Kick-off: benchtop dot peen marking machine

Water utilities buy these machines by joint tender for their maintenance depots. Fitters there stamp nameplates for pumps and valves by hand, and the tags come out uneven and misread. We need a benchtop machine that marks plates with rows of dots from a computer job. Plan for 2,000 machines a year.

What it must do
- Mark anywhere in a field of 170 x 100 mm, each dot within 0.3 mm of its place.
- Take flat plates 0.5 to 2.5 mm thick in aluminium, brass and stainless steel, with readable marks on all three.
- Take tag strip up to 400 mm long, which must be able to run out at one side.
- Move between marks at 200 mm/s.
- Mark one plate of about 30 characters a minute, all shift, at 10 to 30 °C.

Where it stands
- On a shared bench under a shelf. In any position of its moving parts it stays within 360 mm wide, 430 mm deep and 250 mm high, plugged-in leads and loose work-holding apart.
- One person carries it between benches: 12 kg at most.
- The depots have no compressed air. There is a 230 V socket, with 150 W allowed for this machine. It must accept the depots' own leads: IEC C13 for mains, USB type B for the computer.
- Metal dust and oily hands are normal. Dust from the plate must not reach the drives or electrics through the working side.

Safety and upkeep
- One switch at the front removes all power, and the marking point must then leave the plate by itself.
- Any metal in the work surface and the housing is protectively earthed.
- People lean on things: 100 N down on the marking head, wherever it stands, must do no damage.
- Depot staff change a worn marking point with hand tools, without opening the housing.

# The design

**What the memo really loads**

Marking itself is light work. Two other loads size the structure. One is the hand: 100 N on the head at full reach. The other is the striker's recoil, which I put at 35 N and which must not spoil a 0.3 mm dot position. With no compressed air, the blow has to be electric, so heat in the head limits the pace.

**Move the head, leave the plate still**

A moving table is the obvious alternative. A 170 mm plate that travels 170 mm sweeps 340 mm before any locating strip or frame is added, and only 360 mm is allowed. A portal with legs beside the field would block the 400 mm tag strip. So the plate lies still on a flat bed, and an arm reaches over it from a housing at the rear. The bed stays open at the front and sides.

The bed is 365 x 270 x 10 mm, a length of aluminium extrusion bought levelled to 0.1 mm, because it sets the gap under the pin. Two 2 mm steel strips at right angles locate the plate.

Supply and controller lie on the bed, under the X beam and its carriage. The beam stands on two 77 mm uprights. This keeps the depth down.

**A cantilever that recoil can't lift much**

From the Y guide block's centre to the pin is 174.5 mm, or 153 mm from the block's steel edge. A plain 40 x 8 mm aluminium bar over that length would rise 35 x 153³ / (3 x 69,000 x 1,707) = 0.35 mm. So the arm is flat only for its first 74.5 mm. Behind that it is a channel 40 wide and 25 high, and the rise falls to 0.07 mm. The head's tilt of about 1 mrad, over some 146 mm down to the tip, moves the dot 0.15 mm.

Under a 100 N hand the flat part sees 100 x 74.5 / 427 = 17 MPa where it meets the channel. The Y support, 30 x 10 mm at its nose, sees about 40 MPa even if the rail on it carried nothing. Both are far below the yield of 6061-T6.

**One rail per axis**

Each axis has one 15 mm profile rail with a long block, rated 6.37 kN. At full reach the hand acts 215 mm ahead of the X rail: 21.5 N m of roll, or about 1.4 kN a side across a 15 mm rail. On the Y block the moment is 17.5 N m, some 400 N at each end of its 43 mm steel body.

The cross beam under the X rail is 10 mm thick because it takes this twist. Recoil turns it 0.5 mrad, which adds 0.1 mm of lift at the head.

Squareness comes from pins. Each rail is laid against two. Two more pass through the carriage plate, lie against the X block's ground side and locate the Y support.

**Belts, not screws**

At 200 mm/s a screw of 2 mm lead would turn at 6,000 rpm. A 20-tooth pulley on a 2 mm pitch belt moves 40 mm a turn, so the motor runs at 300 rpm and a sixteenth step is 0.0125 mm.

The X axis moves about 1.9 kg. At 5 m/s² that takes 9.5 N, plus a few newtons for wipers and curtains. A 42 mm stepper at 1.5 A gives 0.37 N m / 6.37 mm = 58 N, about 54 N after friction. Y uses the same motor, pulley and idler.

On Y the belt runs in a 9 mm gap between support and rail, which keeps the stack low. Both axes run open loop and home on slotted light sensors. Stops stand 1.85 mm beyond the travel.

**Setting the height**

The handwheel is a nut on an M10 x 1 stud, and a lock ring below squeezes the arm between two cones, so recoil finds no play. The head travels 34.5 mm. At the top the tip stands 36 mm over the bed and clears the clamp knob, about 26 mm high on a 2.5 mm plate. At the bottom it is 1.5 mm over the bed, low enough for a 0.5 mm plate. A dog-point screw in a closed keyway stops the head from turning.

**The striker and its heat**

A 510-turn, 4.2 ohm coil sits in a steel body that also carries the flux. It pulls a 10 mm plunger against a headed carbide pin. About 7 N net over 2.5 mm gives 17 mJ a blow. The return spring (0.38 N/mm, compressed 5 mm at rest) holds 1.9 N, against about 0.13 N of plunger and pin weight, so the pin lifts when power goes.

I plan on 90 blows a second. Thirty characters of 15 dots take 5 s of each minute. The head loses up to 27 W while striking (23 W of it in the coil), so 2.3 W on average. If it sheds 0.1 W/K, it runs 23 K over the room. Its bare surface gives only about half of that; the stud and arm must carry the rest. A thermistor makes the controller wait above 60 °C.

The coil's r.m.s. current can't exceed 24 / 4.2 x √0.4 = 3.6 A, so its fuse is 5 A. That fuse won't open if the switching transistor fails shut, so a 130 °C thermal fuse is wound into the coil.

**Keeping dust behind the window**

The arm needs a 252 x 53 mm window in the front panel. A steel mask rides on the carriage, fits closely over the arm's top and sides and draws two bought pleated curtains behind the panel. Under the arm it stays open for support, belt and lead. A rubber lip wipes the arm.

**How 2,000 a year shapes the pieces**

- Housing, flags, mask and brackets are laser-cut and bent steel, 1.2 or 1.5 mm, with no tooling of their own.
- Beam, carriage plate, arm and support are milled from 6061-T6, with the holes that matter cut in one set-up.
- Stud, body, cap, nose and idlers are turned.
- Grips are phenolic moulded round metal inserts, with 1.5 degrees of draft. The bobbin is injection moulded in glass-filled nylon.
- Rails, motors, belts, supply, switches, inlet and connectors are bought.

**Leads, assembly and service**

Three moving leads share one spiral wrap in a loop of about 40 mm radius. A steel tray parts them from the mains wiring. The head's own lead hangs in a free bow and ends in an in-line plug.

Feet, supply and uprights go on the bed, then the rear panel with the controller, the finished X unit, the front panel and the curtains. The Y unit is dowelled to the carriage, and the arm with its head follows. The cover closes last, on six screws. In service a 27 mm spanner holds the head's body, while the nose unscrews by its 12 mm hexagon and brings the pin with it.

**Check against the memo**

- Field 170 x 100 mm: met. Both strips stand 1.5 mm outside the field. If they stood at its very edge, the pin's 1 mm radius would hit them on plates thinner than they are; as it is, the pin passes with 0.5 mm to spare. Travel is 170 x 105 mm, with the field's 100 mm on the plate. The clamp bar hides what it presses, and some clamp holes lie inside the field, so jobs must steer round the knob. A full-size plate is clamped from the outer holes.
- Dots within 0.3 mm: to be tested. Arm and beam account for about 0.2 mm; stud, support and guide blocks add to it, and a resonance near the strike rate would multiply it. These shares must be worked out before release, and arm, support or beam stiffened if the sum passes 0.3 mm.
- Plates 0.5 to 2.5 mm: met. For a 2.5 mm throw the tip must stand 3 to 5 mm over the bed; it can be set from 1.5 to 36 mm.
- Readable marks on three metals: to be tested.
- Long strip out at one side: met. Ahead of the rear strip only the side strip is fixed to the bed, so the opposite side is open.
- 200 mm/s: met by calculation.
- One plate a minute: to be tested, because the head's cooling is an estimate. In a 30 °C room it gives 53 °C, only 7 K under the forced wait, so the heat path through stud and arm has to be calculated too. Dense jobs will have to pause.
- Space: met, at 326 mm wide, 383 deep and 223 high. The width includes the lead's bow, which swings past the bed's side. The clamp bar can overhang the front.
- 12 kg: met on an estimate of 9 kg.
- 230 V, 150 W: met. Coil and motors average about 70 W at most while striking.
- C13 and USB-B leads: met.
- Dust: missed in part. Curtains and mask close the wide window, but up to about 9.5 cm² stays open under the arm and inside its channel, and the front ends of the Y rail and belt stand outside the housing. With the head down, part of the stud's thread is bare too. A folding gaiter from the mask to the arm, just behind the head, must enclose the rail and belt and close the gap; under the Y support, which clears the window's lower edge by only 1 mm, it has to start in front of the panel. Its folded length, its drag on Y and the way in for the head's lead have to be worked out.
- Oily hands: missed in part. The arm's wiper and the window's rubber guard are EPDM, which swells in oil; both must change to NBR, like the bellows.
- One switch, pin lifts: met. The switch breaks live and neutral, because with one pole only, a reversed mains plug would leave the supply live with the switch off. The second pole takes a cut-out of 19.2 x 22 mm. The inlet and the wires up to the switch stay live even when it is off, so the mains lead must be pulled before the housing is opened.
- Earthing: missed in part. Bed, cover and front panel are wired. The rear panel and the locating strips rely on their screws, so continuity is to be tested, and the bed's anodising must be kept out of those threads. The window mask has only the greased guide as a path; it needs a bonding lead, which isn't drawn yet.
- 100 N on the head: met. The front soles reach as far forward as the pin, and the machine's weight holds it if the hand lies on the wheel's front rim: 100 N x 26 mm is 2.6 N m, against 88 N x at least 150 mm, or 13 N m. There the twist pulls 24 N m / 7.5 mm = 3.2 kN on the X rail's M3 screws. At least two share it, and even in class 8.8 each yields only at 3.2 kN.
- Point change with hand tools: met. The housing stays shut, and the head's body has two flats for a 27 mm spanner, at the cost of one more milling cut. Without that hold, another thread of the head might turn before the nose does. The flats are 12 mm high, so that the spanner leaves the nose's hexagon free.

One risk remains. I estimate the arm's first resonance at 100 to 130 Hz, and the give of the blocks will lower it towards the 90 Hz strike rate. It must be measured on the first machine, and that rate skipped.

The model below doesn't have the folding gaiter, the mask's bonding lead or the NBR wiper and guard yet. I won't release it without them.

design.py (build123d, millimetres) builds the pieces and their assembly, and ends with product, the parts list, where each made piece names the folder of its shop programs. Its other words: bodies: what moves as one, the first standing still; joins: how the copies of a body hold; joints: a tree, each at 0 in the pose drawn; after: joints that move first; holds_by: the pair that keeps a setting, or hand, or load; stops: copies that meet at the end of a range; couples: gears, screws, belts and cables; followers: pushed along until they touch; springs: their two ends; cables: drawn only; order: each copy with the way it comes from, and how far; show: about six seconds of the product at work; comes_out: pulls right out; slings: cloth or cord fast to two bodies; yearly: how many are made in a year; spec: the ratings, loads, sizes and flows of such a product; turn: leaves its place by turning; drives: what moves each axis; tools: tool points with their payload. Part 1 of 4:

FILE: design.py
"""Benchtop electric dot peen nameplate marker, 170 x 100 mm field.

x = 0 is the cover's front edge and y = 0 the middle of the bed. The X axis runs along y, the Y axis along -x.
"""
import math

from build123d import *


LOW = (Align.CENTER, Align.CENTER, Align.MIN)
HIGH = (Align.CENTER, Align.CENTER, Align.MAX)
BOTH = (-1, 1)

# Metric fasteners
PITCH = {3: 0.5, 4: 0.7, 5: 0.8, 6: 1, 8: 1.25}
TAP_DRILL = {3: 2.5, 4: 3.3, 5: 4.2, 6: 5, 8: 6.8}
CLEAR = {3: 3.4, 4: 4.5, 5: 5.5, 6: 6.6}
CAP_HEAD = {3: 5.5, 4: 7, 5: 8.5}
COUNTERBORE = {3: (6, 3.5), 4: (8, 4), 5: (10, 5)}
COUNTERSINK = 2.24 * 3  # ISO 10642 M3
CLINCH = {3: (4.2, 6.3, 1.5), 4: (5.4, 7.9, 2)}  # shank, body, height
WASHER = {4: (4.3, 9, 0.8), 5: (5.3, 10, 1)}  # ISO 7089
LOCK_WASHER = (4.1, 7.6, 0.9)  # DIN 127 B
FINE_PITCH = 1
DRILL_POINT = 140
DOWEL_D, DOWEL_SEAT, DOWEL_L, DATUM_L, DOWEL_DEEP, DOWEL_PILOT = 4, 3.97, 12, 20, 6, (3.8, 8)
LEAD_IN, THREAD_START, RELIEF_W, RELIEF_DEEP = 0.5, 0.8, 2, 0.8

# Bed and feet
BED_FRONT, BED_L, BED_W, BED_T = -194, 365, 270, 10
BED_REAR = BED_FRONT + BED_L
BED_FLAT = 0.1  # flatness of the top, which carries both the uprights and the work
GROOVES, GROOVE_W, GROOVE_DEEP = 4, 1.2, 0.2
EDGE_BREAK, BED_CORNER, HOLE_BREAK = 0.3, 0.5, 0.2  # on the edges, corners and holes of bed and housing that a hand meets
FOOT_D, FOOT_SOLE_D, FOOT_H, FOOT_IN = 32, 26, 17, 27
FOOT_SEAT, FOOT_RECESS_D, FOOT_THREAD, FOOT_HOLE = 7, 12, 7, 9
BED_TOP = FOOT_H + BED_T
FEET = [(x, s * (BED_W - FOOT_D) / 2) for x in (BED_FRONT + FOOT_IN, BED_REAR - FOOT_IN) for s in BOTH]

# Plate fixture
CORNER_X, CORNER_Y, STRIP_T = -76.5, 86.5, 2  # the strips stand 1.5 outside the field, clear of the pin's radius
REAR_STRIP_W, REAR_STRIP_L, REAR_STRIP_PITCH = 20, 125, 85
SIDE_STRIP_W, SIDE_STRIP_L, SIDE_STRIP_PITCH = 30, 68, 30
REAR_STRIP_AT = (CORNER_X + REAR_STRIP_W / 2, CORNER_Y - REAR_STRIP_L / 2)
SIDE_STRIP_AT = (CORNER_X - SIDE_STRIP_L / 2, CORNER_Y + SIDE_STRIP_W / 2)
STRIP_SCREWS = [(REAR_STRIP_AT[0], REAR_STRIP_AT[1] + s * REAR_STRIP_PITCH / 2) for s in BOTH] + [(SIDE_STRIP_AT[0] + s * SIDE_STRIP_PITCH / 2, SIDE_STRIP_AT[1]) for s in BOTH]
SPARE_HOLES = [(-52, 88), (-59, -55)]
# A plate that fills the field is clamped from one of the two outer holes, where the head can't reach the knob
CLAMP_HOLES = [(-172, y) for y in (-41, -77, -113, 113)]
SMALL_PLATE_HOLE = (-127, 19)  # close to the fixture's corner, so that the bar presses a small, thin plate
BAR_L, BAR_W, BAR_T, BAR_SLOT, BAR_ANGLE = 185, 22, 3, 158, 53
KNOB = dict(rim_d=26, rim_h=7.5, dome=2, hub_d=16, hub_h=9.5, flute_d=4.5, flute_deep=1.2)
KNOB_WASHER_D, KNOB_WASHER_T = 18, 1.6
KNOB_BOLT_L, KNOB_BOLT_SEAT = 20, 6
FLUTES, DRAFT = 12, 1.5

# Housing
SHEET_T = 1.2
COVER_DEEP, COVER_H, COVER_R, COVER_GAP = 174, 171, 20, 0.3
COVER_SCREW_X, COVER_SCREW_Z, COVER_NOTCH = 7, (22, 87), (13, 1.3)
PANEL_X, PANEL_FOOT, PANEL_SIDE, PANEL_LIP, PANEL_PLAY = -1, 13, 15, 10, 0.3
WRAP_W = BED_W - 2 * SHEET_T
PANEL_W, PANEL_H = WRAP_W - 2 * PANEL_PLAY, COVER_H - SHEET_T - PANEL_PLAY
PANEL_SCREWS = [(-8, s * 86) for s in BOTH]
WINDOW_W, WINDOW_H, WINDOW_Z, WINDOW_R, GUARD_W, GUARD_T = 252, 53, 134.5, 3, 3, 1
GUARD_LIP = 6  # the rubber stands over the steel edge at both ends of the window
TRACK_L, TRACK_W, TRACK_H, TRACK_Z = 262, 15, 6, (92, 168)
PLEATS, PLEAT_DEEP, CURTAIN_T, CURTAIN_PLAY = 10, 12, 0.3, 0.6
TRACK_X = PANEL_X + SHEET_T + TRACK_W / 2
CURTAIN_Z, CURTAIN_H = TRACK_Z[0] + SHEET_T + CURTAIN_PLAY, TRACK_Z[1] - TRACK_Z[0] - 2 * (SHEET_T + CURTAIN_PLAY)
SWITCH_Y, ROCKER_Z, BUTTON_Z = -90, 60, 36.5
ROCKER_L, ROCKER_W, ROCKER_RIM, ROCKER_PIVOT, ROCKER_TILT = 21, 24, 6, 5, 10
ROCKER_CUT, ROCKER_BODY, ROCKER_TABS, ROCKER_POLE, SWITCH_BEHIND = (19.2, 22), 12.5, (0, 7), 5, 20  # the two poles lie this far below and above the middle
BUTTON_THREAD, BUTTON_RIM_D, BUTTON_RIM, BUTTON_D, BUTTON_H, BUTTON_TRAVEL = 10, 12, 2, 7.5, 5, 1.5
TRAY_FRONT, TRAY_REAR, TRAY_W, TRAY_H = 113, COVER_DEEP - SHEET_T, 254, 50
TRAY_SCREWS = [(125, -119), (125, -50), (125, 119), (160, 119)]
REAR_SCREW_Y, REAR_SCREW_Z = 119, 40
INLET_Y, INLET_Z, INLET_CUT, INLET_PITCH, INLET_FLANGE, INLET_BEHIND = -85, 25, (27.5, 32), 40, 3, 32  # IEC 60320 C14 with fuse drawer
INLET_TABS = {"L": (-7, 3), "N": (7, 3), "E": (0, 7)}
INLET_WINDOW, USB_WINDOW = (52, 38), (18, 17)
VENTS, VENT_W, VENT_L, VENT_PITCH, VENT_Z = 15, 3, 45, 12, 115
EARTH_SCREWS = [(106, -64), (93, -85)]  # one for the inlet's wire alone, one for the bonds; the anodising is masked under both
EARTH_LUGS = [(0, 0, 270), (1, 0, 180), (1, 1, 270), (1, 2, 90)]  # screw, level, angle
COVER_STUD, PANEL_STUD = (TRAY_REAR, -60, 59), (PANEL_X + SHEET_T, -88, 12)
LUG_T, LUG_REACH, LUG_BARREL = 0.8, 17, 4

# Miniature profile rail, size 15, long block
RAIL_W, RAIL_H, RAIL_WAIST, RAIL_PITCH, RAIL_HOLE, RAIL_SINK_D, RAIL_SINK = 15, 10, 12.6, 40, 3.5, 6, 4.5
BLOCK_L, BLOCK_STEEL, BLOCK_W, BLOCK_H, BLOCK_GAP, BLOCK_PITCH, BLOCK_THREAD = 58.8, 43.4, 32, 16, 4, 25, 4
BLOCK_HOLES = [(a * BLOCK_PITCH / 2, b * BLOCK_PITCH / 2) for a in BOTH for b in BOTH]
X_TRAVEL, Y_TRAVEL = 170, 105  # Y starts over the rear strip; the field's 100 lie on the plate
X_HOME = 3.5  # X is referenced with the pin this far short of the side strip
Y_HOME = 6  # Y is referenced with the pin ahead of the rear strip
STOP_D, STOP_H = 7.5, 4.5
STOP_SPIGOT_D, STOP_SPIGOT, STOP_SEAT = RAIL_SINK_D - 0.1, 4, 1.5
RAIL_DATUM, RAIL_DATUM_H = (RAIL_W + DOWEL_D) / 2, 3  # each rail is laid against two pins

# Belt drive of both axes: NEMA 17 motor, GT2 belt and pulley
MOTOR_S, MOTOR_L, MOTOR_FRONT, MOTOR_REAR, MOTOR_CORNER, MOTOR_PITCH, MOTOR_THREAD = 42.3, 40, 8, 9, 4.5, 31, 4.5
MOTOR_PILOT, MOTOR_SEAT, SHAFT_D, SHAFT_L, SHAFT_FLAT = 22, 22.1, 5, 24, 2
MOTOR_LEAD_OUT, MOTOR_LEAD_Z = 23, -36
MOTOR_HOLES = [(a * MOTOR_PITCH / 2, b * MOTOR_PITCH / 2) for a in BOTH for b in BOTH]
BELT_PITCH, BELT_W, BELT_BACK, BELT_LAND, BELT_TOOTH, BELT_Z = 2, 6, 0.38, 0.26, 0.75, 4.5
PULLEY_TEETH, PULLEY_D, PULLEY_HUB, PULLEY_FACE, PULLEY_L, PULLEY_SCREW_Z = 20, 16, 8, 7, 16, 3.5
PULLEY_R = PULLEY_TEETH * BELT_PITCH / (2 * math.pi)
IDLER_D, IDLER_FLANGE_D, IDLER_W, IDLER_FLANGE, IDLER_LIP, IDLER_LIP_D, IDLER_PRESS = 15, 17.5, 8, 0.8, 0.5, 11.2, 0.01
IDLER_R = IDLER_D / 2 + BELT_TOOTH + BELT_LAND
BEARING_BORE, BEARING_D, BEARING_W, BEARING_SPLIT = 8, 12, 3.5, 10.2  # MR128ZZ
SHIM_T, AXLE_D, AXLE_L, AXLE_HEAD_D, AXLE_HEAD, TENSION = 1, 7.99, 7.8, 10, 0.8, 4
AXLE_STEM_D, AXLE_STEM, AXLE_END, AXLE_RELIEF, IDLER_SLOT = 6, 16.5, 22.5, 0.55, 6.1  # lengths from under the head
TENSION_Z = 5  # below the belt's side of the plate
AXLE_CROSS = SHIM_T + 2 * BEARING_W + TENSION_Z
GRIP_L, GRIP_PLATE, GRIP_PITCH, GRIP_THREAD, GRIP_Z = 30, 3, 6, 7, 0.5
GRIP_GAP, BELT_GAP, GROOVE_D = 0.55, 10, 1.3  # the screws squeeze the belt's back to this; five teeth of each end lie in the plate
GRIP_GROOVES = [s * (BELT_GAP / 2 + BELT_PITCH * (k + 0.5)) for s in BOTH for k in range(5)]
GRIP_HOLES = [(s * GRIP_PITCH / 2, BELT_Z - GRIP_Z) for s in BOTH]

# X frame
X_RAIL_X, X_RAIL_L = 37, 252
X_RAIL_HOLES = [RAIL_PITCH * k for k in range(-3, 4)]
OVERTRAVEL = X_RAIL_HOLES[-1] - (STOP_D + BLOCK_L + X_TRAVEL) / 2
X_RAIL_DATUMS = [(X_RAIL_X + RAIL_DATUM, s * 100) for s in BOTH]
UPRIGHT_W, UPRIGHT_T, UPRIGHT_H, UPRIGHT_PITCH, UPRIGHT_THREAD = 50, 10, 77, 32, 12
BEAM_W, BEAM_L, BEAM_T = 110, 262, 10
BEAM_FRONT = X_RAIL_X - UPRIGHT_W / 2
BEAM_Z = BED_TOP + UPRIGHT_H
BEAM_TOP = BEAM_Z + BEAM_T
UPRIGHTS = [(X_RAIL_X, s * (BEAM_L - UPRIGHT_T) / 2) for s in BOTH]
UPRIGHT_SCREWS = [(x + s * UPRIGHT_PITCH / 2, y) for x, y in UPRIGHTS for s in BOTH]
X_MOTOR, X_CENTRES = (96, 110), 228.6
X_IDLER = (X_MOTOR[0] + PULLEY_R - IDLER_R, X_MOTOR[1] - X_CENTRES)
X_SENSOR = (68, 100)
SENSOR_W, SENSOR_FORK, SENSOR_H, SENSOR_TAIL, SENSOR_BASE, SENSOR_SLOT = 13.6, 7, 15.5, 18, 3, (5, 9)
SENSOR_HOLES = [(11, s * 3.5) for s in BOTH]
X_SENSOR_SCREWS = [(X_SENSOR[0] + v, X_SENSOR[1] - u) for u, v in SENSOR_HOLES]
CABLE_SLOT_AT, CABLE_SLOT_L, CABLE_SLOT_W = (X_SENSOR[0], 66), 12, 8
SHELF_FRONT, SHELF_X, SHELF_REAR, SHELF_NEAR, SHELF_FAR, SHELF_Z, SHELF_NOTCH = 30, 45, 150, -120, 22, 70, (108, -32)  # the cable tray
SHELF_SCREWS = [(36, y) for y in (-90, 10)]
HOOD_FRONT, HOOD_REAR, HOOD_H, HOOD_PLAY = 81, 119.5, 10, 1
HOOD_POSTS = [(94.6, y) for y in (-95, 10, 85)]
POST_AF, POST_THREAD = 5.5, 6

# X carriage; its y is counted from the arm's middle
ARM_Y = -15
PLATE_FRONT, PLATE_L, PLATE_W, PLATE_T = 14.5, 96.5, 80, 6
PLATE_Z = BEAM_TOP + BLOCK_H
X_GRIP = (round(X_MOTOR[0] + PULLEY_R - BELT_LAND, 1), 0)
X_GRIP_T, X_GRIP_H, X_ANCHOR_PITCH = 8, BLOCK_H - GRIP_Z, 21
X_GRIP_SCREWS = [(X_GRIP[0] + GRIP_GAP + X_GRIP_T / 2, X_GRIP[1] + s * X_ANCHOR_PITCH / 2) for s in BOTH]
FLAG_T = 1.5
X_FLAG_Y, X_FLAG_L, X_FLAG_W, X_FLAG_DROP, X_FLAG_PITCH = -12, 24, 15, 8, 12
X_VANE_L, X_VANE_H = 10, 7.5  # the vane on the flag's finger fills the sensor's slot up to the fork's tips
X_FLAG_SCREWS = [(X_SENSOR[0] + 9, X_FLAG_Y + s * X_FLAG_PITCH / 2) for s in BOTH]
Y_SENSOR = (126, 36)
Y_SENSOR_SCREWS = [(Y_SENSOR[0] + u, Y_SENSOR[1] + v) for u, v in SENSOR_HOLES]
MASK_X, MASK_W, MASK_TOP, MASK_FOOT, MASK_PLAY, MASK_LEAD_WAY = 1, 66, 188.5, 19.5, 1, (52, 12)
MASK_SCREWS = [(17.5, s * 25) for s in BOTH]
BRACKET_FRONT, BRACKET_DECK, LEG_X, LEG_W, LEG_L = 111.5, 17, 125.5, 18, 62
BRACKET_SCREWS = [(115.5, s * 17) for s in BOTH]
LEAD_D, WRAP_D, CLIP_T, CLIP_W, CLIP_TAB = 3, 9, 1.2, 8, 5.5
LEAD_REACH, WRAP_REACH = LEAD_D / 2 + CLIP_TAB, WRAP_D / 2 + CLIP_TAB
LEAD_Y, HEAD_SOCKET_X = 27.5, 76
LEAD_CLIP_SCREWS = [(x, LEAD_Y + LEAD_REACH) for x in (26, 98)]
WRAP_CLIP_Y, LOOP_Z = 14, 79

# Y unit
SUPPORT_FRONT, SUPPORT_NOSE_W, SUPPORT_T = -45, 30, 10
SUPPORT_STEP, SUPPORT_REAR, SUPPORT_W, SUPPORT_R = 8, 170, 45, 7
SUPPORT_Z = PLATE_Z + PLATE_T
SUPPORT_TOP = SUPPORT_Z + SUPPORT_T
SUPPORT_SCREWS = [(x, s * 17) for x in (19.5, 88) for s in BOTH]
SUPPORT_DOWELS = [(X_RAIL_X + (BLOCK_W + DOWEL_D) / 2, s * 18) for s in BOTH]  # their lower ends lie against the X block's ground side, which sets Y square
DATUM_SLOT_L, DATUM_SLOT_W = 1, DOWEL_D + 0.02  # the support takes the near pin in a reamed hole, the far one in a slot that points at it
SUPPORT_CLIP_X, SUPPORT_CLIP_THREAD = -16, 7
END_BLOCK_L, RISER_H = 12, 9
RIB_FRONT, RIB_L, RIB_W = -7, 134, 6
Y_RAIL_L, Y_RAIL_Z = 184, SUPPORT_TOP + RISER_H
Y_FRONT_STOP = SUPPORT_FRONT + END_BLOCK_L / 2
Y_RAIL_HOLES = [Y_FRONT_STOP + RAIL_PITCH * k for k in range(1, 5)]
Y_RAIL_DATUMS = [(Y_FRONT_STOP, RAIL_DATUM), (Y_RAIL_HOLES[-1], -RAIL_DATUM)]
END_BLOCK_SCREW = (Y_FRONT_STOP, -9)
Y_BLOCK_X = Y_FRONT_STOP + STOP_D / 2 + OVERTRAVEL + Y_TRAVEL + BLOCK_L / 2
Y_MOTOR, Y_CENTRES = (148, 1), 167.6
Y_IDLER = (Y_MOTOR[0] - Y_CENTRES, Y_MOTOR[1] + PULLEY_R - IDLER_R)
Y_GRIP = (125, round(Y_MOTOR[1] + PULLEY_R - BELT_LAND, 1))  # so far back that the clamp never leaves the housing
Y_GRIP_T, Y_GRIP_FOOT, Y_GRIP_H, Y_ANCHOR_PITCH = 17, 8, 35, 11
Y_REAR_STOP = (Y_GRIP[0] + GRIP_L / 2 + OVERTRAVEL + CAP_HEAD[3] / 2, 17.5)
Y_BLOCK_TOP = Y_RAIL_Z + BLOCK_H

# Arm: flat at the head; behind that a channel, whose near flank lies against the Y block's ground side. It gives 0.07 mm under the striker's recoil
HEAD_X, ARM_Z, ARM_W, ARM_T, PLUG_SCREW_X = -73.5, 174, 26, 8, 25
ARM_FLARE, ARM_BLEND, ARM_BORE, ARM_SINK = 15, 100, 10.05, 4.5  # it widens from its round tip at this angle
ARM_FLAT, ARM_L, CHANNEL_W, CHANNEL_H, CHANNEL_PLAY = 74.5, 209.5, 40, 25, 0.1
ARM_REACH = Y_BLOCK_X - HEAD_X
ARM_TOP = ARM_Z + ARM_T
Y_ANCHORS = [(Y_GRIP[0] + s * Y_ANCHOR_PITCH / 2, (Y_BLOCK_TOP + ARM_TOP) / 2) for s in BOTH]
Y_GRIP_ANCHORS = [(x - Y_GRIP[0], z - SUPPORT_TOP - GRIP_Z) for x, z in Y_ANCHORS]
Y_GRIP_FLANK = CHANNEL_W / 2 - Y_GRIP[1]
WIPER_L, WIPER_H, WIPER_T = 15, 5.5, 1.5
Y_FLAG_L, Y_FLAG_TAIL, Y_FLAG_DROP = 10, 11, 37
Y_FLAG_X = Y_SENSOR[0] + Y_HOME - Y_FLAG_L / 2
Y_FLAG_SCREWS = [(Y_FLAG_X, s * 6) for s in BOTH]

# Height setting
STUD_D, LIFT = 10, 34.5
WHEEL = dict(rim_d=52, rim_h=14, dome=4, hub_d=28, hub_h=17, flute_d=10, flute_deep=2)
WHEEL_BORE, WHEEL_HOLLOW_D, WHEEL_HOLLOW = 10.6, 40, 10
RING_D, RING_H = 30, 8
INSERT_AF, INSERT_WAIST, INSERT_GROOVE = 14, 13, 2
CONE_D, CONE_H, CONE_GAP = 13.6, 1.4, 0.2  # both nuts seat in the arm on 90 degree cones, which draw the stud upright
ARM_SEAT_D = CONE_D - 2 * CONE_GAP
WHEEL_Z, RING_Z = ARM_TOP + CONE_GAP, ARM_Z - CONE_GAP - RING_H
KEYWAY_W, KEYWAY_DEEP, KEYWAY_OVER, DOG_D, DOG_L, DOG_PLAY, DOG_SCREW_L = 2.6, 1.5, 1, 2.5, 2, 0.1, 8
STUD_END_D, STUD_END_L, SHANK_D, SHANK_AF, SHANK_FLATS = 8, 10, 14, 12, (4, 12)
STUD_OVER = 5.5

# Striker; its z is counted from the body's underside
BODY_Z, BODY_D, BODY_L = 93, 31, 29.5
BODY_AF, BODY_FLATS = 27, 12  # a spanner holds the body here while the nose is turned
BODY_BORE, BODY_FLOOR, BODY_THREAD_D, BODY_THREAD_L, BODY_MOUTH = 24.4, 8, 28, 10, 12
LEAD_SLOT_Z, LEAD_SLOT_L, LEAD_SLOT_W = 17.5, 4, 6  # the lead is soldered on through this slot, which is then filled with resin
CAP_H, CAP_SPIGOT = 15.5, 8
POLE_D, POLE_FLANGE, POLE_H, POLE_BORE = BODY_BORE - 0.2, 2, 12.5, 4.5
GUIDE_BORE, GUIDE_D, SLIP, RUN = 10, 12, 0.04, 0.06
STROKE, PLUNGER_L, STEM_D, STEM_L, PLUNGER_VENT_D, PLUNGER_VENT_R = 4, 16, 3, 17, 1.5, 3.2
DAMPER_D, DAMPER_T, COIL_PAD_T, SQUEEZE = 11.8, 2, 1.5, 0.2  # the cap squeezes both by a fifth
BOBBIN_BORE, BOBBIN_D, BOBBIN_L, BOBBIN_WALL, BOBBIN_R, BOBBIN_TAPER, COIL_D = 12.2, 24.2, 23.5, 1, 0.4, 0.15, 24
GATE_FLAT = 0.6  # a flat on the bobbin's flanges keeps the gate's vestige clear of the body's bore
COIL_PADS_Z, COIL_PADS_DEEP = 15.5, 0.6
NOSE_AF, NOSE_HEX, NOSE_D, NOSE_STEP, NOSE_TAPER, NOSE_TIP_D, NOSE_L, NOSE_R = 12, 5, 10, 12, 2.5, 7.5, 23.5, 2
NOSE_THREAD_L, NOSE_BORE, SPRING_SEAT = 7.5, 6, -11.5
PIN_HOLE, PIN_D, PIN_OUT = 2, 1.97, 6.5
PIN_HEAD_D, PIN_HEAD = 5.6, 3
SPRING_D, SPRING_WIRE, SPRING_FREE, SPRING_COILS = 5.4, 0.5, 21, 14
GUIDE_Z = BODY_FLOOR + POLE_FLANGE
PLUNGER_Z = BODY_FLOOR + POLE_H + STROKE
PIN_Z = PLUNGER_Z - STEM_L - PIN_HEAD
SPRING_L = PIN_Z - SPRING_SEAT
DAMPER_Z = PLUNGER_Z + PLUNGER_L
GUIDE_L = DAMPER_Z + SQUEEZE * DAMPER_T - GUIDE_Z
CAP_CEILING = GUIDE_Z + BOBBIN_L + (1 - SQUEEZE) * COIL_PAD_T - BODY_L
CAP_POCKET = DAMPER_Z + DAMPER_T - BODY_L
CAP_TOP = CAP_POCKET + STUD_END_L
STUD_Z = BODY_Z + BODY_L + CAP_TOP
SHANK_L = RING_Z - STUD_Z
STUD_L = ARM_TOP + WHEEL["hub_h"] + WHEEL["rim_h"] + WHEEL["dome"] + STUD_OVER - STUD_Z
KEYWAY_Z, KEYWAY_L = ARM_Z + (ARM_T + LIFT - KEYWAY_OVER) / 2 - STUD_Z, LIFT + KEYWAY_OVER + DOG_D
TIE_Z, TIE_W, TIE_T, TIE_LEAD = 26, 2.5, 1, 17.6
BELLOWS_Z, CUFF_STRETCH = 32, 0.7
NECK_R, CUFF_R = (SHANK_D - CUFF_STRETCH) / 2, (BODY_D - CUFF_STRETCH) / 2
BELLOWS_OUTSIDE = [(17, 0), (17.8, 2), (18.2, 11), (16.4, 12), (18.4, 13.2), (10.2, 17.8), (19.2, 20), (10.2, 25.6), (19.4, 27.8), (8, 35), (8.8, 38.5), (8.2, 40.4)]
BELLOWS_INSIDE = [(NECK_R, 40.4), (NECK_R, 34.5), (16.6, 28.2), (7.8, 26), (16.6, 20.4), (7.8, 18.1), (CUFF_R, 13.4), (CUFF_R, 0)]

# Electrics
SUPPLY_AT, SUPPLY_L, SUPPLY_W, SUPPLY_H, SUPPLY_STEP, SUPPLY_THREAD, SUPPLY_SINK = (62.5, 35), 159, 97, 30, 17, 2, 1.7
SUPPLY_HOLES = [(a * 38.5, b * 58.5) for a in BOTH for b in BOTH]
SUPPLY_SCREWS = [(SUPPLY_AT[0] + x, SUPPLY_AT[1] + y) for x, y in SUPPLY_HOLES]
TERMINAL_PITCH, TERMINAL_H, TERMINAL_D = 9.5, 17, 6.6
TERMINALS = {name: -40.75 + TERMINAL_PITCH * k for k, name in enumerate(("L", "N", "E", "spare -", "-", "spare +", "+"))}
BOARD_AT, BOARD_W, BOARD_L, BOARD_T, BOARD_HOLE_D, STANDOFF_H = (142.5, 35), 56, 150, 1.6, 3.2, 8
BOARD_HOLES = [(-23.5, -70.5), (22, -70.5), (-23.5, 70.5), (22, 70.5), (-23.5, -35.5), (-11.5, 24)]
BOARD_SCREWS = [(BOARD_AT[0] + x, BOARD_AT[1] + y) for x, y in BOARD_HOLES]
BOARD_TOP = BED_TOP + STANDOFF_H + BOARD_T
SOCKET_X = -21
SOCKET_Y = {"power": -58, "start": -46, "y sensor": -23.5, "coil": -8, "y motor": 11, "x sensor": 27, "x motor": 41}
CONNECTORS = {"XH2": (5.8, 7.4, 7, 9.8), "XH3": (5.8, 9.9, 7, 9.8), "XH4": (5.8, 12.4, 7, 9.8), "VH2": (9.7, 9.8, 9.7, 16.5), "VH4": (9.7, 17.7, 9.7, 16.5),
              "MF4": (7, 8.3, 17, 24)}  # JST XH and VH, Micro-Fit 3.0: width, length, height, mated height
SOCKET_WALL, SOCKET_FLOOR, PLUG_KEY, PLUG_GRIP = 0.8, 2, 1.5, 0.04
VH_PITCH, VH_PIN_D, VH_PIN_X, VH_PEG_D, VH_PEG = 3.96, 1.7, -0.35, 1.4, (-3.4, -1.5)  # JST VH; the peg is counted from pin 1
USB_X, USB_Y, USB_L, USB_W, USB_H, USB_LEG_BACK, USB_LEG_D = 30.5, 55, 16.5, 12, 11, 10.3, 2.3  # USB type B


def section(*points):
    """Half the section of a turned piece, as (radius, z)."""
    with BuildSketch(Plane.XZ) as half:
        with BuildLine():
            Polyline(*points, close=True)
        make_face()
    return half.sketch


def tapped(d, depth):
    """A blind tapped hole down from z = 0, drilled three pitches deeper."""
    r, floor = TAP_DRILL[d] / 2, depth + 3 * PITCH[d]
    with BuildPart() as hole:
        revolve(section((0, 0), (d / 2, 0), (d / 2, -depth), (r, -depth), (r, -floor), (0, -floor - drill_tip(2 * r))), Axis.Z)
    return hole.part


def drill_tip(d):
    return d / 2 / math.tan(math.radians(DRILL_POINT / 2))


def flange(root, out, turn, width, height, t):
    """A square bend of inner radius t with its leg. root: the middle of the flat's edge, on the bend's outer side; height is measured from that side."""
    plane = Plane(root, x_dir=out, z_dir=Vector(out).cross(Vector(turn)))
    with BuildPart() as leg:
        with BuildSketch(plane):
            with Locations((0, 2 * t)):
                Circle(2 * t)
                Circle(t, mode=Mode.SUBTRACT)
            Rectangle(2 * t, 2 * t, align=Align.MIN, mode=Mode.INTERSECT)
            with Locations((t, 2 * t)):
                Rectangle(t, height - 2 * t, align=Align.MIN)
        extrude(amount=width / 2, both=True)
    return leg.part


def lean(height):
    return height * math.tan(math.radians(DRAFT))


# ---------------------------------------------------------------- bed and fixture

def bed_section():
    grooves = [(BED_W / 2 - deep, BED_T * (k + 1) / (GROOVES + 1) + dz) for k in range(GROOVES) for deep, dz in ((0, -GROOVE_W / 2), (GROOVE_DEEP, 0), (0, GROOVE_W / 2))]
    edge = [(BED_W / 2, 0), *grooves, (BED_W / 2, BED_T)]
    return edge + [(-y, z) for y, z in reversed(edge)]


def bed_outline():
    with BuildSketch() as outline:
        with Locations((BED_FRONT + BED_L / 2, 0)):
            Rectangle(BED_L, BED_W)
        chamfer(outline.vertices(), BED_CORNER)
    return outline.sketch


BED_THREADS = {3: SPARE_HOLES, 4: STRIP_SCREWS + PANEL_SCREWS + TRAY_SCREWS + EARTH_SCREWS, 6: CLAMP_HOLES + [SMALL_PLATE_HOLE]}
BED_COUNTERBORES = [(CLEAR[3], (COUNTERBORE[3][0], SUPPLY_SINK), SUPPLY_SCREWS), (CLEAR[5], COUNTERBORE[5], UPRIGHT_SCREWS)]


def make_bed():
    with BuildPart() as bed:
        with BuildSketch(Plane.YZ.offset(BED_FRONT)):
            Polygon(*bed_section(), align=None)
        extrude(amount=BED_L)
        extrude(bed_outline(), amount=BED_T, mode=Mode.INTERSECT)
        chamfer([edge for k in (0, -1) for edge in bed.edges().group_by(Axis.Z)[k]], EDGE_BREAK)
        for d, places in [*BED_THREADS.items(), (DOWEL_D, UPRIGHTS)]:
            with Locations(*places):
                Hole(d / 2)
        for d, (wide, deep), places in BED_COUNTERBORES:
            with Locations(*[Pos(*p) * Rot(180, 0, 0) for p in places]):
                CounterBoreHole(d / 2, wide / 2, deep)
        with Locations(*[Pos(*p) * Rot(180, 0, 0) for p in FEET]):
            CounterBoreHole(TAP_DRILL[5] / 2, 5 / 2, FOOT_THREAD, FOOT_HOLE)
        rims = bed.edges().filter_by(GeomType.CIRCLE).group_by(Axis.Z)
        mouths = [rims[-1].sort_by_distance((*p, BED_T))[0] for places in BED_THREADS.values() for p in places]
        chamfer([*rims[0], *mouths], HOLE_BREAK)
    return bed.part


def strip(length, width, pitch):
    with BuildPart() as piece:
        with BuildSketch():
            RectangleRounded(length, width, 1)
            with GridLocations(pitch, 0, 2, 1):
                Circle(CLEAR[4] / 2, mode=Mode.SUBTRACT)
        extrude(amount=STRIP_T)
    return piece.part


def make_rear_strip():
    return strip(REAR_STRIP_L, REAR_STRIP_W, REAR_STRIP_PITCH)


def make_side_strip():
    return strip(SIDE_STRIP_L, SIDE_STRIP_W, SIDE_STRIP_PITCH)


def make_clamp_bar():
    with BuildPart() as bar:
        with BuildSketch():
            RectangleRounded(BAR_L, BAR_W, 1)
            SlotCenterToCenter(BAR_SLOT, CLEAR[6], mode=Mode.SUBTRACT)
        extrude(amount=BAR_T)
    return bar.part


def fluted_knob(rim_d, rim_h, dome, hub_d, hub_h, flute_d, flute_deep):
    """A domed, fluted rim on a hub, drafted both ways from the rim's lower edge."""
    edge, top, crown = rim_d / 2 - lean(rim_h), hub_h + rim_h + dome, rim_d / 6
    with BuildPart() as knob:
        with BuildSketch(Plane.XZ):
            with BuildLine():
                Polyline((crown, top), (0, top), (0, 0), (hub_d / 2 - lean(hub_h), 0), (hub_d / 2, hub_h), (rim_d / 2, hub_h), (edge, top - dome))
                TangentArc((crown, top), (edge, top - dome), tangent=(1, 0))
            make_face()
        revolve(axis=Axis.Z)
        with Locations((0, 0, hub_h)):
            with PolarLocations((rim_d + flute_d) / 2 - flute_deep, FLUTES, 180 / FLUTES):
                Cone(flute_d / 2, flute_d / 2 + lean(rim_h + dome), rim_h + dome, align=LOW, mode=Mode.SUBTRACT)
    return knob.part


def make_clamp_knob():
    with BuildPart() as knob:
        add(fluted_knob(**KNOB))
        with Locations((0, 0, KNOB_BOLT_SEAT)):
            add(make_knob_bolt(), mode=Mode.SUBTRACT)
    return knob.part


def make_foot():
    with BuildPart() as foot:
        Cone(FOOT_SOLE_D / 2, FOOT_D / 2, FOOT_H, align=LOW)
        fillet(foot.edges().sort_by(Axis.Z)[0], 1.5)
        Cylinder(FOOT_RECESS_D / 2, FOOT_H - FOOT_SEAT, align=LOW, mode=Mode.SUBTRACT)
        Hole(CLEAR[5] / 2)
    return foot.part


# ---------------------------------------------------------------- housing; z = 0 is the bed's top

def make_cover_wrap(brushed=True):
    with BuildPart() as wrap:
        with BuildSketch(Plane.XZ) as side:
            with Locations((0, -BED_T)):
                Rectangle(COVER_DEEP, COVER_H + BED_T, align=Align.MIN)
                Rectangle(COVER_DEEP - SHEET_T, COVER_H + BED_T - SHEET_T, align=Align.MIN, mode=Mode.SUBTRACT)
            fillet(side.vertices().sort_by_distance((COVER_DEEP - SHEET_T, COVER_H - SHEET_T))[0], COVER_R - SHEET_T)
            fillet(side.vertices().sort_by_distance((COVER_DEEP, COVER_H))[0], COVER_R)
        extrude(amount=WRAP_W / 2, both=True)
        with BuildSketch(Plane.YZ.offset(TRAY_REAR)):  # openings in the back
            with Locations((INLET_Y, INLET_Z)):
                RectangleRounded(*INLET_WINDOW, 3)
            with Locations((BOARD_AT[1] + USB_Y, BOARD_TOP - BED_TOP + USB_H / 2)):
                RectangleRounded(*USB_WINDOW, 2)
            with Locations(*[(s * REAR_SCREW_Y, REAR_SCREW_Z) for s in BOTH]):
                Circle(CLEAR[4] / 2)
            with Locations((0, VENT_Z)):
                with GridLocations(VENT_PITCH, 0, VENTS, 1):
                    SlotOverall(VENT_L, VENT_W, rotation=90)
        extrude(amount=SHEET_T, mode=Mode.SUBTRACT)
        if brushed:  # the two seams are welded, and stay square
            ends = [edge for axis in (Axis.X, Axis.Z) for edge in wrap.edges().filter_by(Axis.Y).group_by(axis)[0]]
            chamfer([*ends, *wrap.faces().sort_by(Axis.X)[-1].inner_wires().edges()], EDGE_BREAK)
    return wrap.part


def make_cover_side():
    with BuildPart() as side:
        with BuildSketch() as outline:
            with Locations((0, COVER_GAP)):
                Rectangle(COVER_DEEP, COVER_H - COVER_GAP, align=Align.MIN)
            fillet(outline.vertices().sort_by_distance((COVER_DEEP, COVER_H))[0], COVER_R)
            Rectangle(*COVER_NOTCH, align=Align.MIN, mode=Mode.SUBTRACT)
            fillet(outline.vertices().group_by(Axis.X)[0], 1)
            with Locations(*[(COVER_SCREW_X, z) for z in COVER_SCREW_Z]):
                Circle(CLEAR[4] / 2, mode=Mode.SUBTRACT)
        extrude(amount=SHEET_T)
    return side.part


def make_front_panel(brushed=True):
    bend = 2 * SHEET_T
    wide, high = PANEL_W - 2 * bend, PANEL_H - 2 * bend
    with BuildPart() as panel:
        with BuildSketch(Plane.YZ.offset(PANEL_X)):
            with Locations((0, PANEL_H / 2)):
                Rectangle(wide, high)
            with Locations((0, WINDOW_Z)):
                RectangleRounded(WINDOW_W, WINDOW_H, WINDOW_R, mode=Mode.SUBTRACT)
            with Locations((SWITCH_Y, ROCKER_Z)):
                Rectangle(*ROCKER_CUT, mode=Mode.SUBTRACT)
            with Locations((SWITCH_Y, BUTTON_Z)):
                Circle(BUTTON_THREAD / 2 + 0.15, mode=Mode.SUBTRACT)
        extrude(amount=SHEET_T)
        add(flange((PANEL_X + SHEET_T, 0, bend), (0, 0, -1), (-1, 0, 0), wide, PANEL_FOOT + SHEET_T, SHEET_T))
        add(flange((PANEL_X, 0, PANEL_H - bend), (0, 0, 1), (1, 0, 0), wide, PANEL_LIP, SHEET_T))
        for s in BOTH:
            add(flange((PANEL_X, s * wide / 2, PANEL_H / 2), (0, s, 0), (1, 0, 0), high, PANEL_SIDE, SHEET_T))
        with Locations(*PANEL_SCREWS):
            Cylinder(CLEAR[4] / 2, SHEET_T, align=LOW, mode=Mode.SUBTRACT)
        with BuildSketch(Plane.XZ):
            with Locations(*[(COVER_SCREW_X, z) for z in COVER_SCREW_Z]):
                Circle(CLINCH[4][0] / 2)
        extrude(amount=BED_W / 2, both=True, mode=Mode.SUBTRACT)
        if brushed:
            toe = panel.edges().filter_by(Axis.Y).group_by(Axis.X)[0]
            window = [edge for face in panel.faces().sort_by(SortBy.AREA)[-2:] for edge in face.inner_wires().sort_by(SortBy.LENGTH)[-1].edges()]
            chamfer([*toe, *window], EDGE_BREAK)
    return panel.part


def make_window_guard():
    with BuildPart() as guard:
        with BuildSketch():
            RectangleRounded(WINDOW_W + 2 * GUARD_W, WINDOW_H + 2 * GUARD_W, WINDOW_R)
            RectangleRounded(WINDOW_W - 2 * GUARD_LIP, WINDOW_H, WINDOW_R, mode=Mode.SUBTRACT)
        extrude(amount=GUARD_T)
    return guard.part


def make_curtain_track():
    floor = TRACK_W - 4 * SHEET_T
    with BuildPart() as track:
        Box(floor, TRACK_L, SHEET_T, align=LOW)
        for s in BOTH:
            add(flange((s * floor / 2, 0, 0), (s, 0, 0), (0, 0, 1), TRACK_L, TRACK_H, SHEET_T))
    return track.part


def make_window_mask():  # it rides on the carriage and draws the two curtains
    wide, sill, low = MASK_W - 4 * SHEET_T, SUPPORT_Z - MASK_PLAY / 2, PLATE_Z + SHEET_T
    with BuildPart() as mask:
        with BuildSketch(Plane.YZ.offset(MASK_X)):
            with Locations((0, low)):
                Rectangle(wide, MASK_TOP - low, align=(Align.CENTER, Align.MIN))
            with Locations((0, sill)):
                for size in ((CHANNEL_W + 2 * MASK_PLAY, ARM_TOP + MASK_PLAY - sill), MASK_LEAD_WAY):
                    RectangleRounded(*size, MASK_PLAY, align=(Align.CENTER, Align.MIN), mode=Mode.SUBTRACT)
        extrude(amount=SHEET_T)
        add(flange((MASK_X, 0, low), (0, 0, -1), (1, 0, 0), wide, MASK_FOOT, SHEET_T))
        for s in BOTH:
            add(flange((MASK_X, s * wide / 2, (low + MASK_TOP) / 2), (0, s, 0), (1, 0, 0), MASK_TOP - low, TRACK_X + PLEAT_DEEP / 2 - MASK_X, SHEET_T))
        with BuildSketch(Plane.XY.offset(PLATE_Z)):
            with Locations(*MASK_SCREWS):
                Circle(CLEAR[3] / 2)
            with Locations((PLATE_FRONT, 0)):  # room for the tips of the Y support's screws
                RectangleRounded(MASK_FOOT, CHANNEL_W, MASK_PLAY, align=(Align.MIN, Align.CENTER))
        extrude(amount=-SHEET_T, mode=Mode.SUBTRACT)
    return mask.part


def make_rear_panel():  # its foot is the controller's tray
    edge = TRAY_REAR - 2 * SHEET_T
    with BuildPart() as panel:
        with BuildSketch() as tray:
            with Locations(((TRAY_FRONT + edge) / 2, 0)):
                Rectangle(edge - TRAY_FRONT, TRAY_W)
            fillet(tray.vertices().group_by(Axis.X)[0], 3)
            with Locations(*TRAY_SCREWS):
                Circle(CLEAR[4] / 2, mode=Mode.SUBTRACT)
            with Locations(*BOARD_SCREWS):
                Circle(CLINCH[3][0] / 2, mode=Mode.SUBTRACT)
        extrude(amount=SHEET_T)
        add(flange((edge, 0, 0), (1, 0, 0), (0, 0, 1), TRAY_W, TRAY_H, SHEET_T))
        fillet(panel.edges().filter_by(Axis.X).group_by(Axis.Z)[-1], 3)
        with BuildSketch(Plane.YZ.offset(TRAY_REAR)):
            with Locations((INLET_Y, INLET_Z)):
                RectangleRounded(*INLET_CUT, 2)
                with GridLocations(INLET_PITCH, 0, 2, 1):
                    Circle(CLINCH[3][0] / 2)
            with Locations((BOARD_AT[1] + USB_Y, BOARD_TOP - BED_TOP + USB_H / 2)):
                RectangleRounded(USB_W + 1.5, USB_H + 1.5, 1)
            with Locations(*[(s * REAR_SCREW_Y, REAR_SCREW_Z) for s in BOTH]):
                Circle(CLINCH[4][0] / 2)
        extrude(amount=-SHEET_T, mode=Mode.SUBTRACT)
    return panel.part


# ---------------------------------------------------------------- X axis

def make_upright():
    with BuildPart() as upright:
        Box(UPRIGHT_W, UPRIGHT_T, UPRIGHT_H, align=LOW)
        for end in (Pos(0, 0, UPRIGHT_H), Rot(180, 0, 0)):
            with Locations(end):
                with GridLocations(UPRIGHT_PITCH, 0, 2, 1):
                    add(tapped(5, UPRIGHT_THREAD), mode=Mode.SUBTRACT)
                CounterSinkHole(DOWEL_SEAT / 2, DOWEL_D / 2 + 0.3, DOWEL_DEEP, 90)
                Hole(DOWEL_PILOT[0] / 2, DOWEL_PILOT[1])
    return upright.part


BEAM_THREADS = [(X_RAIL_X, y) for y in X_RAIL_HOLES] + X_SENSOR_SCREWS + SHELF_SCREWS + HOOD_POSTS


def make_cross_beam():
    with BuildPart() as beam:
        with BuildSketch():
            with Locations((BEAM_FRONT + BEAM_W / 2, 0)):
                Rectangle(BEAM_W, BEAM_L)
            with Locations(X_IDLER):
                SlotCenterToCenter(TENSION, IDLER_SLOT, rotation=90, mode=Mode.SUBTRACT)
            with Locations(CABLE_SLOT_AT):
                SlotCenterToCenter(CABLE_SLOT_L, CABLE_SLOT_W, rotation=90, mode=Mode.SUBTRACT)
        extrude(amount=BEAM_T)
        for d, places in ((3, BEAM_THREADS), (CLEAR[5], UPRIGHT_SCREWS), (DOWEL_D, UPRIGHTS), (DOWEL_SEAT, X_RAIL_DATUMS)):
            with Locations(*places):
                Hole(d / 2)
        with Locations(Pos(*X_MOTOR) * Rot(180, 0, 0)):  # NEMA 17 face
            CounterSinkHole(MOTOR_SEAT / 2, MOTOR_SEAT / 2 + LEAD_IN, counter_sink_angle=90)
        with Locations((*X_MOTOR, BEAM_T)):
            with Locations(*MOTOR_HOLES):
                CounterBoreHole(CLEAR[3] / 2, COUNTERBORE[3][0] / 2, COUNTERBORE[3][1])
        with Locations(Pos(X_IDLER[0], -BEAM_L / 2, BEAM_T - TENSION_Z) * Rot(90, 0, 0)):  # the tension screw
            CounterSinkHole(CLEAR[3] / 2, COUNTERSINK / 2, X_IDLER[1] + BEAM_L / 2, 90)
    return beam.part


def make_cable_tray():  # it carries the moving leads and parts them from the mains wiring
    bend, length, middle = 2 * SHEET_T, SHELF_FAR - SHELF_NEAR, (SHELF_FAR + SHELF_NEAR) / 2
    with BuildPart() as tray:
        with BuildSketch(Plane.YZ.offset(SHELF_X)):
            with Locations((middle, (SHELF_Z + BEAM_Z) / 2)):
                Rectangle(length, BEAM_Z - SHELF_Z - 2 * bend)
            with Locations((WRAP_CLIP_Y, LOOP_Z + WRAP_REACH)):
                Circle(CLINCH[3][0] / 2, mode=Mode.SUBTRACT)
        extrude(amount=SHEET_T)
        add(flange((SHELF_X + SHEET_T, middle, BEAM_Z - bend), (0, 0, 1), (-1, 0, 0), length, SHELF_X + SHEET_T - SHELF_FRONT, SHEET_T))
        add(flange((SHELF_X, middle, SHELF_Z + bend), (0, 0, -1), (1, 0, 0), length, SHELF_REAR - SHELF_X, SHEET_T))
        with Locations((*SHELF_NOTCH, SHELF_Z)):  # open over the controller's plugs
            Box(length, length, SHEET_T, align=Align.MIN, mode=Mode.SUBTRACT)
        fillet(tray.edges().filter_by(Axis.Z).filter_by_position(Axis.X, SHELF_NOTCH[0] - 1, SHELF_REAR + 1), 4)
        with Locations(*[(x, y, BEAM_Z) for x, y in SHELF_SCREWS]):
            Hole(CLEAR[3] / 2, SHEET_T)
    return tray.part


PLATE_THREADS = {3: X_FLAG_SCREWS + MASK_SCREWS + LEAD_CLIP_SCREWS, 4: SUPPORT_SCREWS}
PLATE_SCREWS = [(X_RAIL_X + x, y) for x, y in BLOCK_HOLES]


def make_carriage_plate():
    with BuildPart() as plate:
        with Locations((PLATE_FRONT + PLATE_L / 2, 0)):
            Box(PLATE_L, PLATE_W, PLATE_T, align=LOW)
        for d, places in [*PLATE_THREADS.items(), (DOWEL_SEAT, SUPPORT_DOWELS)]:
            with Locations(*places):
                Hole(d / 2)
        with Locations(*[(x, y, PLATE_T) for x, y in PLATE_SCREWS + X_GRIP_SCREWS]):
            CounterBoreHole(CLEAR[3] / 2, COUNTERBORE[3][0] / 2, COUNTERBORE[3][1])
    return plate.part


def make_x_belt_clamp():  # y = 0 is the toothed face of its plate
    with BuildPart() as clamp:
        with BuildSketch(Plane.XZ.offset(-GRIP_GAP)):
            Rectangle(GRIP_L, X_GRIP_H, align=(Align.CENTER, Align.MIN))
            with Locations(*GRIP_HOLES):
                Circle(CLEAR[3] / 2, mode=Mode.SUBTRACT)
        extrude(amount=-X_GRIP_T)
        with Locations(*[(s * X_ANCHOR_PITCH / 2, GRIP_GAP + X_GRIP_T / 2, X_GRIP_H) for s in BOTH]):
            add(tapped(3, GRIP_THREAD), mode=Mode.SUBTRACT)
    return clamp.part

def make_stop_bush():  # its spigot stands in the counterbore of the rail's end hole
    with BuildPart() as bush:
        Cylinder(STOP_D / 2, STOP_H, align=LOW)
        Cylinder(STOP_SPIGOT_D / 2, STOP_SPIGOT, align=HIGH)
        chamfer([bush.edges().sort_by(Axis.Z)[k] for k in (0, -1)], 0.3)
        with Locations((0, 0, STOP_H)):
            CounterBoreHole(CLEAR[3] / 2, COUNTERBORE[3][0] / 2, STOP_H - STOP_SEAT)
    return bush.part


def make_belt_guard():
    edge = HOOD_REAR - 2 * SHEET_T
    with BuildPart() as guard:
        with BuildSketch() as roof:
            with Locations((HOOD_FRONT, 0)):
                Rectangle(edge - HOOD_FRONT, BEAM_L, align=(Align.MIN, Align.CENTER))
            fillet(roof.vertices().group_by(Axis.X)[0], 3)
            with Locations((X_GRIP_SCREWS[0][0], 0)):
                RectangleRounded(X_GRIP_T + 2 * HOOD_PLAY, X_TRAVEL + GRIP_L + 2 * (OVERTRAVEL + HOOD_PLAY), 1, mode=Mode.SUBTRACT)
            with Locations(X_MOTOR):
                Circle(SHAFT_D / 2 + HOOD_PLAY, mode=Mode.SUBTRACT)
            with Locations(*HOOD_POSTS):
                Circle(CLEAR[3] / 2, mode=Mode.SUBTRACT)
        extrude(amount=SHEET_T)
        add(flange((edge, 0, SHEET_T), (1, 0, 0), (0, 0, -1), BEAM_L, HOOD_H, SHEET_T))
    return guard.part


def make_idler_wheel():
    with BuildPart() as wheel:
        Cylinder(IDLER_D / 2, IDLER_W, align=LOW)
        with Locations((0, 0, 0), (0, 0, IDLER_W - IDLER_FLANGE)):
            Cylinder(IDLER_FLANGE_D / 2, IDLER_FLANGE, align=LOW)
        Hole(IDLER_LIP_D / 2)
        with Locations(Rot(180, 0, 0)):
            CounterSinkHole((BEARING_D - IDLER_PRESS) / 2, BEARING_D / 2 + 0.3, IDLER_W - IDLER_LIP, 90)
    return wheel.part


def make_idler_axle():  # the tension screw draws it along its slot by the cross thread, and keeps it from turning
    with BuildPart() as axle:
        Cylinder(AXLE_HEAD_D / 2, AXLE_HEAD, align=LOW)
        for d, length, edge in ((AXLE_D, AXLE_L, 0.3), (AXLE_STEM_D, AXLE_STEM, 0.3), (5, AXLE_END, LEAD_IN)):
            Cylinder(d / 2, length, align=HIGH)
            chamfer(axle.edges().sort_by(Axis.Z)[0], edge)
        revolve(relief(5, -AXLE_STEM - RELIEF_W, AXLE_RELIEF), Axis.Z, mode=Mode.SUBTRACT)
        with Locations(Pos(0, 0, -AXLE_CROSS) * Rot(0, 90, 0)):
            Hole(3 / 2)
    return axle.part


def make_x_flag():
    root = X_SENSOR[0] + 1.5 * FLAG_T
    finger = X_SENSOR[1] - (CORNER_Y - X_HOME) - X_FLAG_Y
    with BuildPart() as flag:
        with BuildSketch():
            with Locations((root, X_FLAG_Y)):
                Rectangle(X_FLAG_W - 2 * FLAG_T, X_FLAG_L, align=(Align.MIN, Align.CENTER))
            with Locations(*X_FLAG_SCREWS):
                Circle(CLEAR[3] / 2, mode=Mode.SUBTRACT)
        extrude(amount=-FLAG_T)
        add(flange((root, X_FLAG_Y, 0), (-1, 0, 0), (0, 0, -1), X_FLAG_L, X_FLAG_DROP, FLAG_T))
        with Locations((X_SENSOR[0], X_FLAG_Y, -2 * FLAG_T)):
            Box(FLAG_T, finger, X_FLAG_DROP - 2 * FLAG_T, align=(Align.CENTER, Align.MIN, Align.MAX))
        with Locations((X_SENSOR[0], X_FLAG_Y + finger, -X_FLAG_DROP)):
            Box(FLAG_T, X_VANE_L, X_VANE_H, align=(Align.CENTER, Align.MAX, Align.MIN))
    return flag.part


# ---------------------------------------------------------------- Y axis

def support_outline():
    flare = (SUPPORT_W - SUPPORT_NOSE_W) / 2
    side = [(SUPPORT_FRONT, SUPPORT_NOSE_W / 2), (SUPPORT_STEP, SUPPORT_NOSE_W / 2), (SUPPORT_STEP + flare, SUPPORT_W / 2), (SUPPORT_REAR, SUPPORT_W / 2)]
    with BuildSketch() as outline:
        Polygon(*[(x, -y) for x, y in side], *reversed(side), align=None)
        fillet(outline.vertices().filter_by_position(Axis.X, SUPPORT_STEP, SUPPORT_REAR), SUPPORT_R)
    return outline.sketch


SUPPORT_THREADS = [(x, 0) for x in Y_RAIL_HOLES] + BRACKET_SCREWS + [Y_REAR_STOP]


def make_y_support():
    with BuildPart() as support:
        extrude(support_outline(), amount=SUPPORT_T)
        with BuildSketch():
            with Locations(Y_IDLER):
                SlotCenterToCenter(TENSION, IDLER_SLOT)
            with Locations(SUPPORT_DOWELS[1]):
                SlotCenterToCenter(DATUM_SLOT_L, DATUM_SLOT_W, rotation=90)
        extrude(amount=SUPPORT_T, mode=Mode.SUBTRACT)
        for d, places in ((3, SUPPORT_THREADS), (DOWEL_D, SUPPORT_DOWELS[:1]), (DOWEL_SEAT, Y_RAIL_DATUMS)):
            with Locations(*places):
                Hole(d / 2)
        with Locations(*X_GRIP_SCREWS):  # the X belt clamp's screws come out through here
            Hole(CLEAR[6] / 2)
        with Locations(*[(x, y, SUPPORT_T) for x, y in SUPPORT_SCREWS]):
            CounterBoreHole(CLEAR[4] / 2, COUNTERBORE[4][0] / 2, COUNTERBORE[4][1])
        with Locations(Pos(*Y_MOTOR) * Rot(180, 0, 0)):  # NEMA 17 face
            CounterSinkHole(MOTOR_SEAT / 2, MOTOR_SEAT / 2 + LEAD_IN, counter_sink_angle=90)
        with Locations((*Y_MOTOR, SUPPORT_T)):
            with Locations(*MOTOR_HOLES):
                CounterBoreHole(CLEAR[3] / 2, COUNTERBORE[3][0] / 2, COUNTERBORE[3][1])
        with Locations(Pos(*END_BLOCK_SCREW) * Rot(180, 0, 0)):
            CounterBoreHole(CLEAR[4] / 2, COUNTERBORE[4][0] / 2, COUNTERBORE[4][1])
        with Locations(Pos(SUPPORT_FRONT, Y_IDLER[1], SUPPORT_T - TENSION_Z) * Rot(0, -90, 0)):  # the tension screw
            CounterSinkHole(CLEAR[3] / 2, COUNTERSINK / 2, Y_IDLER[0] - SUPPORT_FRONT, 90)
        with Locations(Pos(SUPPORT_CLIP_X, SUPPORT_NOSE_W / 2, SUPPORT_T / 2) * Rot(-90, 0, 0)):
            add(tapped(3, SUPPORT_CLIP_THREAD), mode=Mode.SUBTRACT)
    return support.part


def make_end_block():
    with BuildPart() as block:
        Box(END_BLOCK_L, SUPPORT_NOSE_W, RISER_H, align=LOW)
        for d, y in ((3, 0), (4, END_BLOCK_SCREW[1]), (DOWEL_D, RAIL_DATUM)):
            with Locations((0, y)):
                Hole(d / 2)
    return block.part


def make_rail_rib():
    with BuildPart() as rib:
        with Locations((RIB_FRONT + RIB_L / 2, 0)):
            Box(RIB_L, RIB_W, RISER_H, align=LOW)
        with Locations(*[(x, 0) for x in Y_RAIL_HOLES]):
            Hole(CLEAR[3] / 2)
    return rib.part


def make_cable_bracket():  # its deck carries the Y sensor, its leg the moving end of the X loop
    root, far = LEG_X - 2 * FLAG_T, Y_SENSOR[1] + BRACKET_DECK / 2
    with BuildPart() as bracket:
        with BuildSketch() as plate:
            with Locations((BRACKET_FRONT, far)):
                Rectangle(root - BRACKET_FRONT, far + SUPPORT_W / 2, align=(Align.MIN, Align.MAX))
                Rectangle(Y_SENSOR[0] + SENSOR_TAIL - BRACKET_FRONT, BRACKET_DECK, align=(Align.MIN, Align.MAX))
            fillet(plate.vertices(), 1)
            for d, places in ((CLEAR[3], BRACKET_SCREWS), (CLINCH[3][0], Y_SENSOR_SCREWS)):
                with Locations(*places):
                    Circle(d / 2, mode=Mode.SUBTRACT)
        extrude(amount=-FLAG_T)
        add(flange((root, WRAP_CLIP_Y, 0), (1, 0, 0), (0, 0, -1), LEG_W, LEG_L, FLAG_T))
        with Locations(Pos(LEG_X, WRAP_CLIP_Y, LOOP_Z + WRAP_REACH - SUPPORT_Z) * Rot(0, 90, 0)):
            Hole(CLINCH[3][0] / 2)
    return bracket.part


def make_y_belt_clamp():  # y = 0 is the toothed face of its plate; its back rises to the arm's flank
    with BuildPart() as clamp:
        with BuildSketch(Plane.XZ.offset(-GRIP_GAP)):
            Rectangle(GRIP_L, Y_GRIP_H, align=(Align.CENTER, Align.MIN))
            with Locations(*GRIP_HOLES, *Y_GRIP_ANCHORS):
                Circle(CLEAR[3] / 2, mode=Mode.SUBTRACT)
        extrude(amount=-Y_GRIP_T)
        with Locations((0, Y_GRIP_FLANK, Y_GRIP_FOOT)):
            Box(GRIP_L, Y_GRIP_T, Y_GRIP_H, align=(Align.CENTER, Align.MAX, Align.MIN), mode=Mode.SUBTRACT)
    return clamp.part


def arm_outline():
    a = math.radians(ARM_FLARE)
    x, y = -ARM_W / 2 * math.sin(a), ARM_W / 2 * math.cos(a)
    side = [(x, y), (x + (CHANNEL_W / 2 - y) / math.tan(a), CHANNEL_W / 2), (ARM_L, CHANNEL_W / 2)]
    with BuildSketch() as outline:
        Polygon(*[(x, -y) for x, y in side], *reversed(side), align=None)
        fillet(outline.vertices().group_by(Axis.X)[1], ARM_BLEND)
        Circle(ARM_W / 2)
    return outline.sketch


def make_arm():
    with BuildPart() as arm:
        extrude(arm_outline(), amount=ARM_T)
        with BuildSketch(Plane.YZ.offset(ARM_FLAT)):
            Rectangle(CHANNEL_W, CHANNEL_H - ARM_T, align=(Align.CENTER, Align.MAX))
            with Locations((-BLOCK_W / 2, Y_BLOCK_TOP - ARM_Z)):
                Rectangle(BLOCK_W + CHANNEL_PLAY, CHANNEL_H, align=(Align.MIN, Align.MAX), mode=Mode.SUBTRACT)
        extrude(amount=ARM_L - ARM_FLAT)
        with Locations(Pos(0, 0, ARM_T), Rot(180, 0, 0)):
            CounterSinkHole(ARM_BORE / 2, ARM_SEAT_D / 2, counter_sink_angle=90)
        with Locations((PLUG_SCREW_X, 0)):
            Hole(6 / 2)
        with Locations(Pos(0, 0, ARM_T / 2) * Rot(90, 0, 0)):
            Cylinder(4 / 2, ARM_W, align=LOW, mode=Mode.SUBTRACT)
        with Locations(*[(ARM_REACH + x, y, ARM_T) for x, y in BLOCK_HOLES]):
            CounterBoreHole(CLEAR[3] / 2, COUNTERBORE[3][0] / 2, ARM_SINK)
        with Locations(*[(x - HEAD_X, y) for x, y in Y_FLAG_SCREWS]):
            Hole(3 / 2)
        with Locations(*[Pos(x - HEAD_X, CHANNEL_W / 2, z - ARM_Z) * Rot(-90, 0, 0) for x, z in Y_ANCHORS]):
            add(tapped(3, GRIP_THREAD), mode=Mode.SUBTRACT)
    return arm.part


def make_y_flag():
    root = Y_SENSOR[1] - 1.5 * FLAG_T
    with BuildPart() as flag:
        with BuildSketch() as plate:
            with Locations((Y_FLAG_X, root)):
                Rectangle(Y_FLAG_L, root + Y_FLAG_TAIL, align=(Align.CENTER, Align.MAX))
            fillet(plate.vertices().group_by(Axis.Y)[0], 2)
            with Locations(*Y_FLAG_SCREWS):
                Circle(CLEAR[3] / 2, mode=Mode.SUBTRACT)
        extrude(amount=FLAG_T)
        add(flange((Y_FLAG_X, root, FLAG_T), (0, 1, 0), (0, 0, -1), Y_FLAG_L, Y_FLAG_DROP + FLAG_T, FLAG_T))
    return flag.part
